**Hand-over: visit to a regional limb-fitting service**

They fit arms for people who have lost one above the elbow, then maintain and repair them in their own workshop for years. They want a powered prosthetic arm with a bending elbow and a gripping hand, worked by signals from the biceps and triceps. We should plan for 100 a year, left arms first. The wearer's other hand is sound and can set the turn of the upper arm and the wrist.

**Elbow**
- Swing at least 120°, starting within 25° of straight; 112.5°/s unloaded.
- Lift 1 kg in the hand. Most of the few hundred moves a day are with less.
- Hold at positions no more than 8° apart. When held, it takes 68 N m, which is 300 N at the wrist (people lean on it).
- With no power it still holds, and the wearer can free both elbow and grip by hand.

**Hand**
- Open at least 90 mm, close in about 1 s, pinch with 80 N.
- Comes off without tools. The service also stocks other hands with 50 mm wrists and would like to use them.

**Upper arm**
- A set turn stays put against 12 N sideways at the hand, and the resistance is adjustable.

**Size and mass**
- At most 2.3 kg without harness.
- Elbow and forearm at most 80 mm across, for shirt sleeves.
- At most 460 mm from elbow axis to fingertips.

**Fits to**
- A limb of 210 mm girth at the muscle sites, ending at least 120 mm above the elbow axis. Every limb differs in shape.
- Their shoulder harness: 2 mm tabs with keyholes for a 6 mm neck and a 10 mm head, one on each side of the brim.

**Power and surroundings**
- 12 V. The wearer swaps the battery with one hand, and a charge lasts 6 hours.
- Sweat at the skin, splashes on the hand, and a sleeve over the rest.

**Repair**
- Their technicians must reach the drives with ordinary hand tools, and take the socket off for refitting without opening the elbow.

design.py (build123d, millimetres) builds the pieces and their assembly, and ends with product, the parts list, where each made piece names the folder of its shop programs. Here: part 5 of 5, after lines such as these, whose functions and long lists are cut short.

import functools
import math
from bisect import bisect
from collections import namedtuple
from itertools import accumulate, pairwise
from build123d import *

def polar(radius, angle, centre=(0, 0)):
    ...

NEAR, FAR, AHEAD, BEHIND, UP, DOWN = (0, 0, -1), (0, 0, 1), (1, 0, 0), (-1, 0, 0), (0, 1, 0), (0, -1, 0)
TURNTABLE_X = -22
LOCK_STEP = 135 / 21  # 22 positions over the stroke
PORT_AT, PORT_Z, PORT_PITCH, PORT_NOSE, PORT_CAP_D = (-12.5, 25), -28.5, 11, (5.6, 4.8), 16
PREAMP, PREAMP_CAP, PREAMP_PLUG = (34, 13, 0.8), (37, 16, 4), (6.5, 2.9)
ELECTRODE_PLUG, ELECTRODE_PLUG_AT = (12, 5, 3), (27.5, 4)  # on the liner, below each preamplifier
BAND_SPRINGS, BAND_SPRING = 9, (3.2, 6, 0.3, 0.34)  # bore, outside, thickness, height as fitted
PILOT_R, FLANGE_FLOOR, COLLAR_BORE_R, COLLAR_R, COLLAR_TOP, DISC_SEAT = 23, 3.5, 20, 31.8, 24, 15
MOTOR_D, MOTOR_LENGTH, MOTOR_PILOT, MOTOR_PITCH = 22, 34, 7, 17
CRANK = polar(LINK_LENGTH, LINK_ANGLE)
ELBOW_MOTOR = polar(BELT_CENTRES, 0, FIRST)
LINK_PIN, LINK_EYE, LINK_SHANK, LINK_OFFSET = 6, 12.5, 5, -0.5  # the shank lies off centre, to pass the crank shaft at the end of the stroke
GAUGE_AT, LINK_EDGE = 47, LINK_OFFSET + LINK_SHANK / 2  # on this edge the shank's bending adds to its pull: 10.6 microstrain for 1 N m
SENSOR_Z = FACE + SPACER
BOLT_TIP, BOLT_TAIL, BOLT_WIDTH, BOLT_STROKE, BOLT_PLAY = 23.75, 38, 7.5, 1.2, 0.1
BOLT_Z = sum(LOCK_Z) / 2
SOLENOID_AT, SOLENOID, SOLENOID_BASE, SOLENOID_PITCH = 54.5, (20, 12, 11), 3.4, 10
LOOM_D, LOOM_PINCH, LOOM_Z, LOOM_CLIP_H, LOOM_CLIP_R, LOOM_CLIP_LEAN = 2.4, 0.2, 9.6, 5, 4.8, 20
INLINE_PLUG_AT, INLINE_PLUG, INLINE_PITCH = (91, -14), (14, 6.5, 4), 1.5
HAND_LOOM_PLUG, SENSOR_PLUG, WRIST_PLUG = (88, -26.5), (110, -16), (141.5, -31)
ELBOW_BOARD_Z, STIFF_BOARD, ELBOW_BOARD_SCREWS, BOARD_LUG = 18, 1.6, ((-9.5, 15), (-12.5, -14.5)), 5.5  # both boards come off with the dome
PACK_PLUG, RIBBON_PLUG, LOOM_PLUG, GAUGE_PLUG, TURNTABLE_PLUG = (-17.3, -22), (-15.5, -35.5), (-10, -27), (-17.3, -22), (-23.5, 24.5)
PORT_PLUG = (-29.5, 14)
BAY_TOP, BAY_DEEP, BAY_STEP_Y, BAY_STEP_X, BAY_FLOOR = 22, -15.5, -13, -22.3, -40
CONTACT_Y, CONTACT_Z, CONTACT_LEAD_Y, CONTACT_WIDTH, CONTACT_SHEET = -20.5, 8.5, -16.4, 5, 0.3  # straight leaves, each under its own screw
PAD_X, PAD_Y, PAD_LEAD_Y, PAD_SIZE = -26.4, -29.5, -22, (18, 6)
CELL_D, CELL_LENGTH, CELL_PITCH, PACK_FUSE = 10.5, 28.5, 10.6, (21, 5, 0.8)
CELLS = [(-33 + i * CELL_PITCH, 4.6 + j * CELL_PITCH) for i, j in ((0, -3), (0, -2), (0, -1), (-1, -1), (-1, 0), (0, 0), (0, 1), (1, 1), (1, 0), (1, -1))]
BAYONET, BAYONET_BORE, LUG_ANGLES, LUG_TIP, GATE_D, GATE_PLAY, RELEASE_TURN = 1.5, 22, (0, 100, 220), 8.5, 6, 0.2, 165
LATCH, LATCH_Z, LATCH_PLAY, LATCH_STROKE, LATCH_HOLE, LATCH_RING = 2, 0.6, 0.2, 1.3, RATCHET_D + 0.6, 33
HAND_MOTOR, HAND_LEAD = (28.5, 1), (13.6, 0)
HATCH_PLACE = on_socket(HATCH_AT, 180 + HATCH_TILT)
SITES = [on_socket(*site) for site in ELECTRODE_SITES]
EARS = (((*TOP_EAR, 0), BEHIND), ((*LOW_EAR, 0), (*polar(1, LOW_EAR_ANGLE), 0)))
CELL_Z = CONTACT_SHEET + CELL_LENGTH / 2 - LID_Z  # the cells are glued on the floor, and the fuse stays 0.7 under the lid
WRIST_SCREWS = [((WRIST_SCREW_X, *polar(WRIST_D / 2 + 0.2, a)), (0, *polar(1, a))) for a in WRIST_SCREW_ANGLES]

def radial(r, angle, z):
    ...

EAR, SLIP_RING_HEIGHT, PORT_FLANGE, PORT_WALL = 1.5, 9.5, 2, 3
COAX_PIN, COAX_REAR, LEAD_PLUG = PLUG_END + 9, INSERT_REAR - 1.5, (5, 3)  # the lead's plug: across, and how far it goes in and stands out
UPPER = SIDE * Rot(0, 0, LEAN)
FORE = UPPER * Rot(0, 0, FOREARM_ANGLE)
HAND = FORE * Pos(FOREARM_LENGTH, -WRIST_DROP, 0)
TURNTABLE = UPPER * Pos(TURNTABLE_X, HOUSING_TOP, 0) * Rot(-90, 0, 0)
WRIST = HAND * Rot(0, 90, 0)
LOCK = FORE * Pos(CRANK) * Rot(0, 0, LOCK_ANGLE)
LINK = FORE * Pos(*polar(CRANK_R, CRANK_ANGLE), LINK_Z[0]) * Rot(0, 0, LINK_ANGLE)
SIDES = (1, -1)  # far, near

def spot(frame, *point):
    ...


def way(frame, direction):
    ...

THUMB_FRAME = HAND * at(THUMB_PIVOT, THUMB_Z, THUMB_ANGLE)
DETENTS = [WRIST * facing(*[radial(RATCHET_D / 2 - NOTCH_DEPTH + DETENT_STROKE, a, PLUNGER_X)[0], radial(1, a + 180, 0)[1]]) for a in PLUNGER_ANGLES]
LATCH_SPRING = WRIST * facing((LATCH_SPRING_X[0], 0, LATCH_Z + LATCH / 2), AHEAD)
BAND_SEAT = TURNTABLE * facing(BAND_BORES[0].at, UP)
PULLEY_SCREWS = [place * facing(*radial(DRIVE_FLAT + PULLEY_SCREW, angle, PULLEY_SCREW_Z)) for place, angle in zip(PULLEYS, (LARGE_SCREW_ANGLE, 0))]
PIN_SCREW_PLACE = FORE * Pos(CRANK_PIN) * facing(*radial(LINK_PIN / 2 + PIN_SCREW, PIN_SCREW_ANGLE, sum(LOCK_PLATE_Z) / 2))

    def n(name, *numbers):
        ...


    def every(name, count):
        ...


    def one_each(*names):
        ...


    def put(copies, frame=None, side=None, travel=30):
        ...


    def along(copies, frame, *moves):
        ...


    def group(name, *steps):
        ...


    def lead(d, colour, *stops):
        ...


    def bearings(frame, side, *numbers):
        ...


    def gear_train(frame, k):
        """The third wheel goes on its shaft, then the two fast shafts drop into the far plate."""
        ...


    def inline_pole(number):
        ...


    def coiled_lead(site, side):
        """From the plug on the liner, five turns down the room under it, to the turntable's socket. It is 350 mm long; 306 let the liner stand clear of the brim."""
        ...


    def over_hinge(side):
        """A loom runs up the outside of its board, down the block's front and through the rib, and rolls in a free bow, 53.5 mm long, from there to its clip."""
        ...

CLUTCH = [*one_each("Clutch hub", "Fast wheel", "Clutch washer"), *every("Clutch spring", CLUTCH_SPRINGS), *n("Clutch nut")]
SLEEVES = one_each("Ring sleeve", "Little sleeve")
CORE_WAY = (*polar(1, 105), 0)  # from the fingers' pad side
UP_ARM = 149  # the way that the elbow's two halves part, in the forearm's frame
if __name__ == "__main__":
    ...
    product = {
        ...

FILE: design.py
        # 12 V rail: ten NiMH cells and the strap fuse, 2.6 A, by the two pack leads to the bridge board and its 3 A fuse.
        #   Bridge board: DRV8870 limited to 2 A, by the motor loom and its plug to the elbow motor; a transistor and diode, by the same loom to the solenoid, 0.25 A,
        #   pulsed down to a third once it has pulled in. A 14 V suppressor behind the fuse takes what the motor feeds back when the forearm swings with the pack out.
        #   The ribbon takes 12 V on to the control board, and the signal loom to the hand board, 1.5 A.
        #   Hand board: DRV8870 limited to 1.37 A from the 5 V rail, whatever the pack's charge, by the wrist lead, the coaxial connector and the hand lead to the hand motor.
        # 5 V rail: from the main switch on the hand board, back by the signal loom to the regulator on the control board, 40 mA:
        #   controller, the two preamplifiers (electrode leads, turntable plug, slip ring, turntable lead),
        #   the strain gauge (gauge lead), the port, and by the signal loom the angle sensor (sensor lead), the button and the hand's current limit.
        # The controller reads both motors' shunts and cuts a stalled motor; it reads the pack, and under 11 V warns by clicking the lock.
        # Stopping: the main switch cuts the controller, so that both bridges sleep and the bolt drops in; lock and backlock hold without current.
        #   The release knob then frees the elbow, and the safety clutch the grip.
        "cables": [
            *[lead(2, "grey", *[("socket", UPPER * site, (x, ELECTRODE_PLUG_AT[1], 1.9), AHEAD) for x in (PREAMP_PLUG[0] + 2, ELECTRODE_PLUG_AT[0] - ELECTRODE_PLUG[0] / 2)]) for site in SITES],
            *[lead(2, "grey", *coiled_lead(site, side)) for site, side in zip(SITES, SIDES)],
            lead(2, "grey", ("housing", TURNTABLE, (0, 0, FLANGE_FLOOR), NEAR), ("housing", UPPER, (TURNTABLE_X, 31.2, 0.7), DOWN),
                 ("housing", UPPER, (TURNTABLE_X, 25, -5.5), NEAR), ("housing", UPPER, (-13, 26.5, -13.8), (1, 0.4, -0.4)), ("housing", UPPER, (-8, 31, -18.5), (-0.1, 0.1, -1)),
                 ("housing", UPPER, (-15, 28.6, -22), (-1, -0.2, 0)), ("housing", UPPER, (-31, 23, -22), DOWN), ("housing", UPPER, (TURNTABLE_PLUG[0], TURNTABLE_PLUG[1] - 3, -20.8), (0.5, 1, 0))),
            lead(1.2, "grey", ("housing", UPPER, (*PORT_AT, PORT_Z + PORT_WALL + PORT_FLANGE), FAR), ("housing", UPPER, (-14, 20, -22), DOWN), ("housing", UPPER, (-16, 2, -22), DOWN),
                 ("housing", UPPER, (-23, -4, -23), BEHIND), ("housing", UPPER, (PORT_PLUG[0], PORT_PLUG[1] - 3, -20.6), UP)),
            lead(0.9, "red", ("housing", UPPER, (-29.6, PAD_LEAD_Y - 1.4, CELL_Z - CELL_LENGTH / 2), FAR), ("housing", UPPER, (-29.4, PAD_LEAD_Y, -CONTACT_Z - 3), FAR),
                 ("housing", UPPER, (PAD_X, PAD_LEAD_Y, -CONTACT_Z), AHEAD)),
            lead(0.2, "black", ("housing", UPPER, (*CELLS[-1], -15), BEHIND), ("housing", UPPER, (-29.3, -12, -15), DOWN), ("housing", UPPER, (-29.3, PAD_LEAD_Y + 1.5, -15), DOWN),
                 ("housing", UPPER, (-28.3, PAD_LEAD_Y, -12.9), FAR), ("housing", UPPER, (-28.3, PAD_LEAD_Y, CONTACT_Z - 1.5), FAR), ("housing", UPPER, (PAD_X, PAD_LEAD_Y, CONTACT_Z), AHEAD)),
            *[lead(1.1, colour, ("housing", UPPER, (BAY_STEP_X, CONTACT_LEAD_Y, side * CONTACT_Z), AHEAD), ("housing", UPPER, (-20.5, CONTACT_LEAD_Y, side * CONTACT_Z), AHEAD),
                   ("housing", UPPER, (-17.5, CONTACT_LEAD_Y - 0.2, side * 5), (0, -0.2, -side)), ("housing", UPPER, (-19.2, -21.5, side * 1.5), (-0.2, -1, 0)),
                   ("housing", UPPER, (-19.6, -27 + 0.7 * side, 7), FAR), ("housing", UPPER, (-19, -25 + 0.7 * side, 12.3), (0.3, 1, 1)),
                   ("housing", UPPER, (PACK_PLUG[0], PACK_PLUG[1] + 0.7 * side, ELBOW_BOARD_Z), FAR)) for colour, side in (("black", 1), ("red", -1))],
            lead(1, "grey", ("housing", UPPER, (*RIBBON_PLUG, ELBOW_BOARD_Z), NEAR), ("housing", UPPER, (*RIBBON_PLUG, -ELBOW_BOARD_Z), NEAR)),
            lead(1, "white", ("link", LINK, (GAUGE_AT - 3, LINK_EDGE + 0.5, 2.3), NEAR), ("link", LINK, (GAUGE_AT - 3.5, LINK_EDGE - 0.1, -0.6), (-0.2, -1, -0.6)),
                 ("link", LINK, (GAUGE_AT - 6, LINK_OFFSET - 2.5, -0.7), (-0.6, -1, 0.3)), *[("link", LINK, (x, LINK_OFFSET - 3.2, 2), BEHIND) for x in (36, 28)],
                 ("link", LINK, (24, LINK_OFFSET - 3.2, -2), (-0.2, 0.3, -1)),
                 ("housing", UPPER, (2, -32, -4), (-0.5, -1, -0.4)), ("housing", UPPER, (-9, -34, -6), (-1, 0, -0.3)), ("housing", UPPER, (-15.5, -33.5, -8), (-1, 0.1, -0.3)),
                 ("housing", UPPER, (-19.6, -28.5, -11.5), (0, 1, -0.6)), ("housing", UPPER, (*GAUGE_PLUG, -ELBOW_BOARD_Z), (0.3, 0.5, -1))),
            lead(LOOM_D, "black", *over_hinge(-1), ("forearm", FORE, (72, -14, -19.5), (1, -1, 0)), ("forearm", FORE, (HAND_LOOM_PLUG[0] - 2, HAND_LOOM_PLUG[1], -20), AHEAD)),
            lead(LOOM_D, "grey", *over_hinge(1), ("forearm", FORE, (73, -10, 18), (1, -0.7, 0)), ("forearm", FORE, (INLINE_PLUG_AT[0] - INLINE_PLUG[0] / 2, INLINE_PLUG_AT[1], 18), AHEAD)),
            *[lead(1.1, colour, ("forearm", FORE, inline_pole(pole), AHEAD), ("forearm", FORE, (108, -6.2 + core, 14.5), (1, 0.2, -1)),
                   ("forearm", FORE, (122, -5.4 + core, 5), (1, 0, -0.5)), ("forearm", FORE, (146, -7.3 + core, -3), (1, -0.05, -0.3)),
                   ("forearm", FORE, (*polar(MOTOR_D / 2, 90 - 20 * core, ELBOW_MOTOR), -17), (0.2, -1, -0.4))) for colour, pole, core in (("red", 4, 0.55), ("black", 3, -0.55))],

            *[lead(0.8, "blue", ("forearm", FORE, inline_pole(pole), AHEAD), ("forearm", FORE, (112, -7 + core, 14.5), (1, 0.2, -1)),
                   ("forearm", LOCK, (SOLENOID_AT + 5 * core, 4.8, BOLT_Z), (0.3, -1, 0))) for pole, core in ((2, 0.5), (1, -0.5))],
            lead(1.3, "white", ("forearm", FORE, (CRANK[0] + 7.5, CRANK[1], SENSOR_Z + 2), AHEAD), ("forearm", FORE, (100.5, -19, 19.5), (0.4, 1, 0)), ("forearm", FORE, (103, -5.8, 14.5), (0.2, 0.3, -1)),
                 ("forearm", FORE, (110, -6, -12), NEAR), ("forearm", FORE, (SENSOR_PLUG[0], SENSOR_PLUG[1] + 2, -19.6), DOWN)),
            # its spare turn lets the plug stand 40 mm out of the shell's mouth
            lead(2, "black", ("forearm", FORE, (WRIST_PLUG[0] + 2.5, WRIST_PLUG[1], -19.8), AHEAD), ("forearm", FORE, (163, -41.5, -12), (1, 0, 0.5)), ("forearm", FORE, (179, -40, -4), (1, 0, 0.6)),
                 *[("forearm", WRIST, radial(15, angle, x)[0], radial(1, angle - 90, 0)[1]) for angle, x in ((225, -41.5), (135, -41), (45, -41), (-45, -41))],
                 ("forearm", WRIST, (0, 0, COAX_REAR - LEAD_PLUG[1]), FAR)),
            *[lead(1.1, colour, ("hand", HAND, (COAX_PIN + 3, y, 0), AHEAD), ("hand", HAND, (9, y, 0), AHEAD), ("hand", HAND, (HAND_LEAD[0], y, -5), NEAR),
                   ("hand", HAND, (HAND_LEAD[0], y, -17), NEAR), ("hand", HAND, (18.3, y, -21.7), AHEAD), ("hand", HAND, (24, 3 * y, -21.6), AHEAD)) for colour, y in (("red", 0.6), ("black", -0.6))]],
        # Metal threads, and the ball plungers, take a removable thread locker. Gears, lock, ratchet, clutch and turntable take a water-resistant grease.
        # The leads in the housing are plugged on the boards' outer faces while the dome stands 25 mm back; the looms' other ends once the elbow is pinned, before the forearm shell goes on.
        # The coiled electrode leads are drawn up to the brim and plugged on the liner before it goes in, and the wrist lead is plugged before the collar does.
        "order": [
            group("drive", put(n("Drive frame")), *bearings(FORE, NEAR, 1, 2), put(one_each("Third bearing", "Third inner ring"), FORE, NEAR, 8), put(n("Crank bush"), FORE, NEAR, 8),
                  put([*n("Shell post"), *every("Pillar", 2)], FORE, NEAR, 8), put(every("Plate screw", 3), FORE, FAR, 12),
                  put([*every("Guide dowel", 2), *n("Bumper pin")], FORE, NEAR, 35), *[put([copy], FORE, NEAR, 32) for copy in ("Loom clip-1", "Bumper-1", "Bumper-2", "Loom clip-2")],
                  group("guide", put(n("Lock guide")), put(n("Release cam"), FORE, FAR, 18)), put(["@guide"], FORE, NEAR, 14), put(n("Guide screw"), FORE, FAR, 12), put(n("Third pinion"), FORE, NEAR, 35),
                  group("crank", put(n("Crank shaft")), put(n("Lock plate"), FORE, NEAR, 20), put(n("Crank dowel"), FORE, FAR, 20), put(n("Crank wheel"), FORE, FAR, 20)), put(["@crank"], FORE, NEAR, 40),
                  group("lock", put(one_each("Solenoid", "Solenoid plunger")), put(n("Lock spring"), LOCK, BEHIND, 15), put(n("Lock bolt"), LOCK, NEAR, 8)),
                  put(["@lock"], FORE, NEAR, 25), put(every("Solenoid screw", 2), FORE, FAR, 18), put(n("Bolt keeper"), FORE, NEAR, 10), *gear_train(FORE, 1),
                  group("cover", put(n("Frame cover")), *bearings(FORE, FAR, 5, 6), put(n("Third bearing", 2) + n("Third inner ring", 2), FORE, FAR, 8), put(n("Crank bush", 2), FORE, FAR, 8)),
                  put(["@cover"], FORE, NEAR, 10), put([*n("Plate screw", 6, 7, 8), *n("Keeper screw")], FORE, NEAR, 24),
                  put(one_each("Elbow motor", "Elbow rotor"), FORE, NEAR, 45), put(every("Elbow motor screw", 2), FORE, FAR, 10),
                  put(one_each("Large pulley", "Small pulley"), FORE, FAR, 10), *[put(n("Pulley screw", k), place, FAR, 6) for k, place in enumerate(PULLEY_SCREWS, 1)],
                  {"put": n("Belt"), "in_place": "wound"}, put(n("Loom plug"), FORE, FAR, 5),
                  put(every("Sensor spacer", 2), FORE, FAR, 5), put(one_each("Angle sensor", "Angle sensor rotor"), FORE, FAR, 8), put(every("Sensor screw", 2), FORE, FAR, 8),
                  group("nose", put(n("Nose ring")), put(every("Nose insert", 2), FORE, FAR, 8)), put(["@nose"], FORE, AHEAD, 15), put(every("Nose screw", 2), FORE, FAR, 12),
                  group("hand board", put(n("Hand board")), put(one_each("Tact switch", "Tact stem"), FORE, NEAR, 8), put(one_each("Slide switch", "Slider"), FORE, NEAR, 8)),
                  put(every("Board spacer", 3), FORE, NEAR, 5), put(["@hand board"], FORE, NEAR, 8), put(every("Hand board screw", 3), FORE, NEAR, 8)),
            group("block", put(n("Hinge block")), put(n("Hinge bush"), UPPER, FAR, 10), put(n("Hinge bush", 2), UPPER, NEAR, 10),
                  group("link", put(n("Elbow link")), put(every("Link bush", 2), LINK, FAR, 9), put(n("Strain gauge"), LINK, UP, 5)), put(["@link"], LINK, DOWN, 25),
                  put([*n("Anchor pin"), *every("Stop pin", 2)], UPPER, FAR, 35)),
            group("dome", put(n("Dome")), *[put(n("Dome magnet", k), UPPER, out, 15) for k, (_, out) in enumerate(EARS, 1)],
                  put(every("Pack contact", 2), UPPER, BEHIND, 40), put(every("Contact screw", 2), UPPER, BEHIND, 40),
                  put(one_each("Bridge board", "Control board"), UPPER, AHEAD, 55), put(n("Board screw", 1, 2), UPPER, FAR, 15), put(n("Board screw", 3, 4), UPPER, NEAR, 15)),
            group("humeral", put(n("Housing")), put(every("Housing insert", 2), UPPER, UP, 8), put(n("Port"), UPPER, FAR, 12), put(every("Port screw", 2), UPPER, NEAR, 10),
                  along(["@block"], UPPER, (-8.2, 0, 0), (0, -90, 0)), put(every("Housing screw", 2), UPPER, AHEAD, 20), put(n("Turntable flange"), UPPER, UP, 10),
                  put(every("Flange screw", 6), UPPER, UP, 15), put(n("Turntable grommet"), UPPER, UP, 15), put(one_each("Slip ring", "Slip ring rotor"), UPPER, UP, 10),
                  put(every("Slip ring screw", 2), UPPER, UP, 15), put(n("Turntable plug"), UPPER, UP, 8),
                  along(["@dome"], UPPER, (-6, 0, 0), (-12, -6, 0), (-50, 0, 0)), put(every("Dome screw", 2), UPPER, BEHIND, 50)),
            group("hand", put(n("Hand chassis")), *bearings(HAND, NEAR, 3, 4), put(one_each("Third bush", "Knuckle bush"), HAND, NEAR, 8),
                  put([*n("Pillar", 3), *n("Thumb post")], HAND, NEAR, 8), put(n("Plate screw", 4, 5), HAND, FAR, 12), put(n("Third pinion", 2), HAND, NEAR, 35),
                  group("fingers", put(n("Knuckle pin")), put(n("Finger sector"), HAND, FAR, 20), put(n("Middle finger"), HAND, NEAR, 30), put(n("Finger pin"), HAND, NEAR, 25),
                        put(n("Finger spacer"), HAND, NEAR, 25), put(n("Finger core"), HAND, CORE_WAY, 30)),
                  put(["@fingers"], HAND, NEAR, 40), group("grip link", put(n("Grip link")), put(every("Grip link bush", 2), HAND, FAR, 5)), put(["@grip link"], HAND, NEAR, 20),
                  group("thumb", put(n("Thumb")), put(one_each("Thumb bush", "Thumb pin"), HAND, FAR, 15), put(n("Thumb bush", 2), HAND, NEAR, 8), put(n("Thumb core"), THUMB_FRAME, DOWN, 20)),
                  put(["@thumb"], HAND, NEAR, 20),
                  *gear_train(HAND, 2),
                  group("chassis cover", put(n("Chassis cover")), *bearings(HAND, FAR, 7, 8), put([*n("Third bush", 2), *n("Knuckle bush", 2), *n("Hand grommet")], HAND, FAR, 8)),
                  put(["@chassis cover"], HAND, NEAR, 15), put(n("Plate screw", 9, 10), HAND, NEAR, 12),
                  put(one_each("Hand motor", "Hand rotor"), HAND, NEAR, 45), put(every("Motor screw", 2), HAND, FAR, 10), put(n("Motor pinion"), HAND, FAR, 10),
                  *[put([copy], HAND, FAR, 12) for copy in CLUTCH],
                  group("plug", put(n("Wrist plug")), put(one_each("Ratchet ring", "Coaxial socket"), HAND, BEHIND, 30)), put(["@plug"], HAND, BEHIND, 15),
                  put(n("Plug screw", 1, 2), HAND, FAR, 12), put(n("Plug screw", 3, 4), HAND, NEAR, 12), along(n("Palm pad"), HAND, (24, 0, 0), (0, 0, 75)),
                  put(n("Pad screw"), HAND, FAR, 10), put(n("Pad screw", 2), HAND, NEAR, 10),
                  group("soft fingers", put(n("Finger wire")), *[{"put": [copy], "along": "Finger wire-1"} for copy in SLEEVES]), put(["@soft fingers"], HAND, FAR, 60),
                  group("index", put(n("Index finger")), put(n("Finger core", 2), HAND, CORE_WAY, 30)),
                  put(["@index"], HAND, NEAR, 15), put(n("Tie pin"), HAND, NEAR, 30), put(every("Finger pad", 2), HAND, UP, 12), put(n("Finger pad", 3), THUMB_FRAME, AHEAD, 12),
                  put(n("Inner hand"), HAND, BEHIND, 125), put(n("Cuff screw"), HAND, DOWN, 10), put(n("Cuff screw", 2), HAND, UP, 10)),
            group("wrist", put(n("Wrist collar")), put(one_each("Wrist bearing", "Wrist inner ring"), HAND, BEHIND, 15), put(n("Bayonet ring"), HAND, BEHIND, 8),
                  put(n("Coupling insert"), HAND, BEHIND, 12), put(every("Coupling screw", 3), HAND, BEHIND, 15), put(n("Coaxial plug"), HAND, BEHIND, 20), put(n("Wrist lead plug"), HAND, BEHIND, 8),
                  group("latch", put(n("Wrist latch")), put(n("Latch spring"), LATCH_SPRING, FAR, 6)), put(["@latch"], HAND, AHEAD, 8), put(every("Latch screw", 2), HAND, AHEAD, 10),
                  {**put(["@hand"], HAND, AHEAD, 35), "turn": {"at": spot(HAND, 0, 0, 0), "axis": way(HAND, AHEAD), "angle": RELEASE_TURN},
                   "aside": {"Wrist latch-1": way(LATCH_SPRING, (0, 0, LATCH_STROKE))}},
                  *[put(n("Ball plunger", k) + n("Plunger ball", k), place, NEAR, 15) for k, place in enumerate(DETENTS, 1)]),
            group("liner", put(n("Inner socket")),
                  *[step for k, site in enumerate(SITES) for step in (
                      {"put": n("Electrode", 3 * k + 1, 3 * k + 2, 3 * k + 3), "path": [way(UPPER * site, (0, 0, -20)), way(UPPER, (0, 180, 0))]}, put(n("Preamp board", k + 1), UPPER * site, FAR, 8),
                      put(n("Electrode nut", 3 * k + 1, 3 * k + 2, 3 * k + 3), UPPER * site, FAR, 8), put(n("Preamp cap", k + 1) + n("Electrode plug", k + 1), UPPER * site, FAR, 8))]),
            group("socket", put(n("Outer socket")), group("collar", put(n("Lamination collar")), put(n("Connector disc"), UPPER, UP, 15), put([*every("Disc screw", 2), *n("Turntable socket")], UPPER, UP, 15)),
                  put(["@collar"], UPPER, DOWN, 20),
                  along(["@liner"], UPPER, (0.9, 66, 0), (2.1, 20, 0), (0, 150, 0)), put(n("Harness stud"), UPPER, NEAR, 8), put(n("Harness stud", 2), UPPER, FAR, 8),
                  put(n("Stud screw"), UPPER, FAR, 12), put(n("Stud screw", 2), UPPER, NEAR, 12), put(n("Hatch"), UPPER * HATCH_PLACE, FAR, 8), put(every("Hatch screw", 2), UPPER * HATCH_PLACE, FAR, 10)),
            group("pack", group("cells", put(n("Cell", 1, 3, 5, 7, 9)), put(n("Cell", 2, 4, 6, 8, 10), UPPER, FAR, 32),
                                put([*n("Cell strap", 1, 3, 6, 8), *n("Pack fuse")], UPPER, FAR, 5), put(n("Cell strap", 2, 4, 5, 7), UPPER, NEAR, 5)),
                  put(n("Pack case")), put(["@cells"], UPPER, FAR, 35), put(n("Pack lid"), UPPER, FAR, 5), put(every("Pack pad", 2), UPPER, AHEAD, 15),
                  *[put(n("Pack magnet", k), UPPER, -Vector(out), 4) for k, (_, out) in enumerate(EARS, 1)]),
            put(n("Rear shell")), along(["@drive"], FORE, (14, 0, 0), (0, -9, 0), (80, 0, 0)), put(["@humeral"], FORE, (*polar(1, UP_ARM), 0), 120),
            put(n("Hinge pin"), FORE, NEAR, 70), put(n("Hinge screw"), FORE, FAR, 12), put(n("Crank pin"), FORE, NEAR, 30), put(n("Crank pin screw"), PIN_SCREW_PLACE, FAR, 20),
            put(n("Forearm shell"), FORE, AHEAD, 180), put(n("Shell screw"), FORE, DOWN, 20),
            put(one_each("Control button", "Switch knob"), FORE, NEAR, 12), put(n("Release knob"), FORE, FAR, 14), put(n("Release screw"), FORE, FAR, 14), put(["@wrist"], FORE, AHEAD, 40),
            *[put(n("Wrist screw", k), HAND, out, 12) for k, (_, out) in enumerate(WRIST_SCREWS, 1)], put(n("Glove"), HAND, AHEAD, 170),
            put(["@socket"], UPPER, UP, 20), *[{"put": n(name), "in_place": "opened"} for name in ("Band lining", "Friction band")],
            group("band screw", put(n("Band screw")), *[put([copy], BAND_SEAT, NEAR, 18) for copy in every("Band spring", BAND_SPRINGS)[::-1]]), put(["@band screw"], BAND_SEAT, FAR, 35),
            put(["@pack"], UPPER, BEHIND, 50), put(n("Port cap"), UPPER, NEAR, 8)],
        "show": [{"move": {"lock": BOLT_STROKE}, "seconds": 0.2}, {"move": {"elbow": -7 * LOCK_STEP, "grip": 36}, "seconds": 1.2}, {"move": {"grip": 6}, "seconds": 0.7},
                 {"move": {"elbow": 4.5 * LOCK_STEP}, "seconds": 1.3}, {"move": {"turntable": 40, "wrist": 60}, "seconds": 1},
                 {"move": {"turntable": 0, "wrist": 0, "elbow": 0, "grip": 0}, "seconds": 1.3}, {"move": {"lock": 0}, "seconds": 0.2}],
        # Locked in any notch, or on its straight stop, it bears 68 N m, which is 300 N across the wrist
        "spec": {"grams": 2076, "volts": 12, "loads": [{"on": "Wrist collar-1", "newtons": 300, "way": way(FORE, DOWN), "at": spot(HAND, 0, 0, 0)}, {"joint": "elbow", "newton_metres": 68}]},
        "stands": False, "mounted": n("Outer socket")}
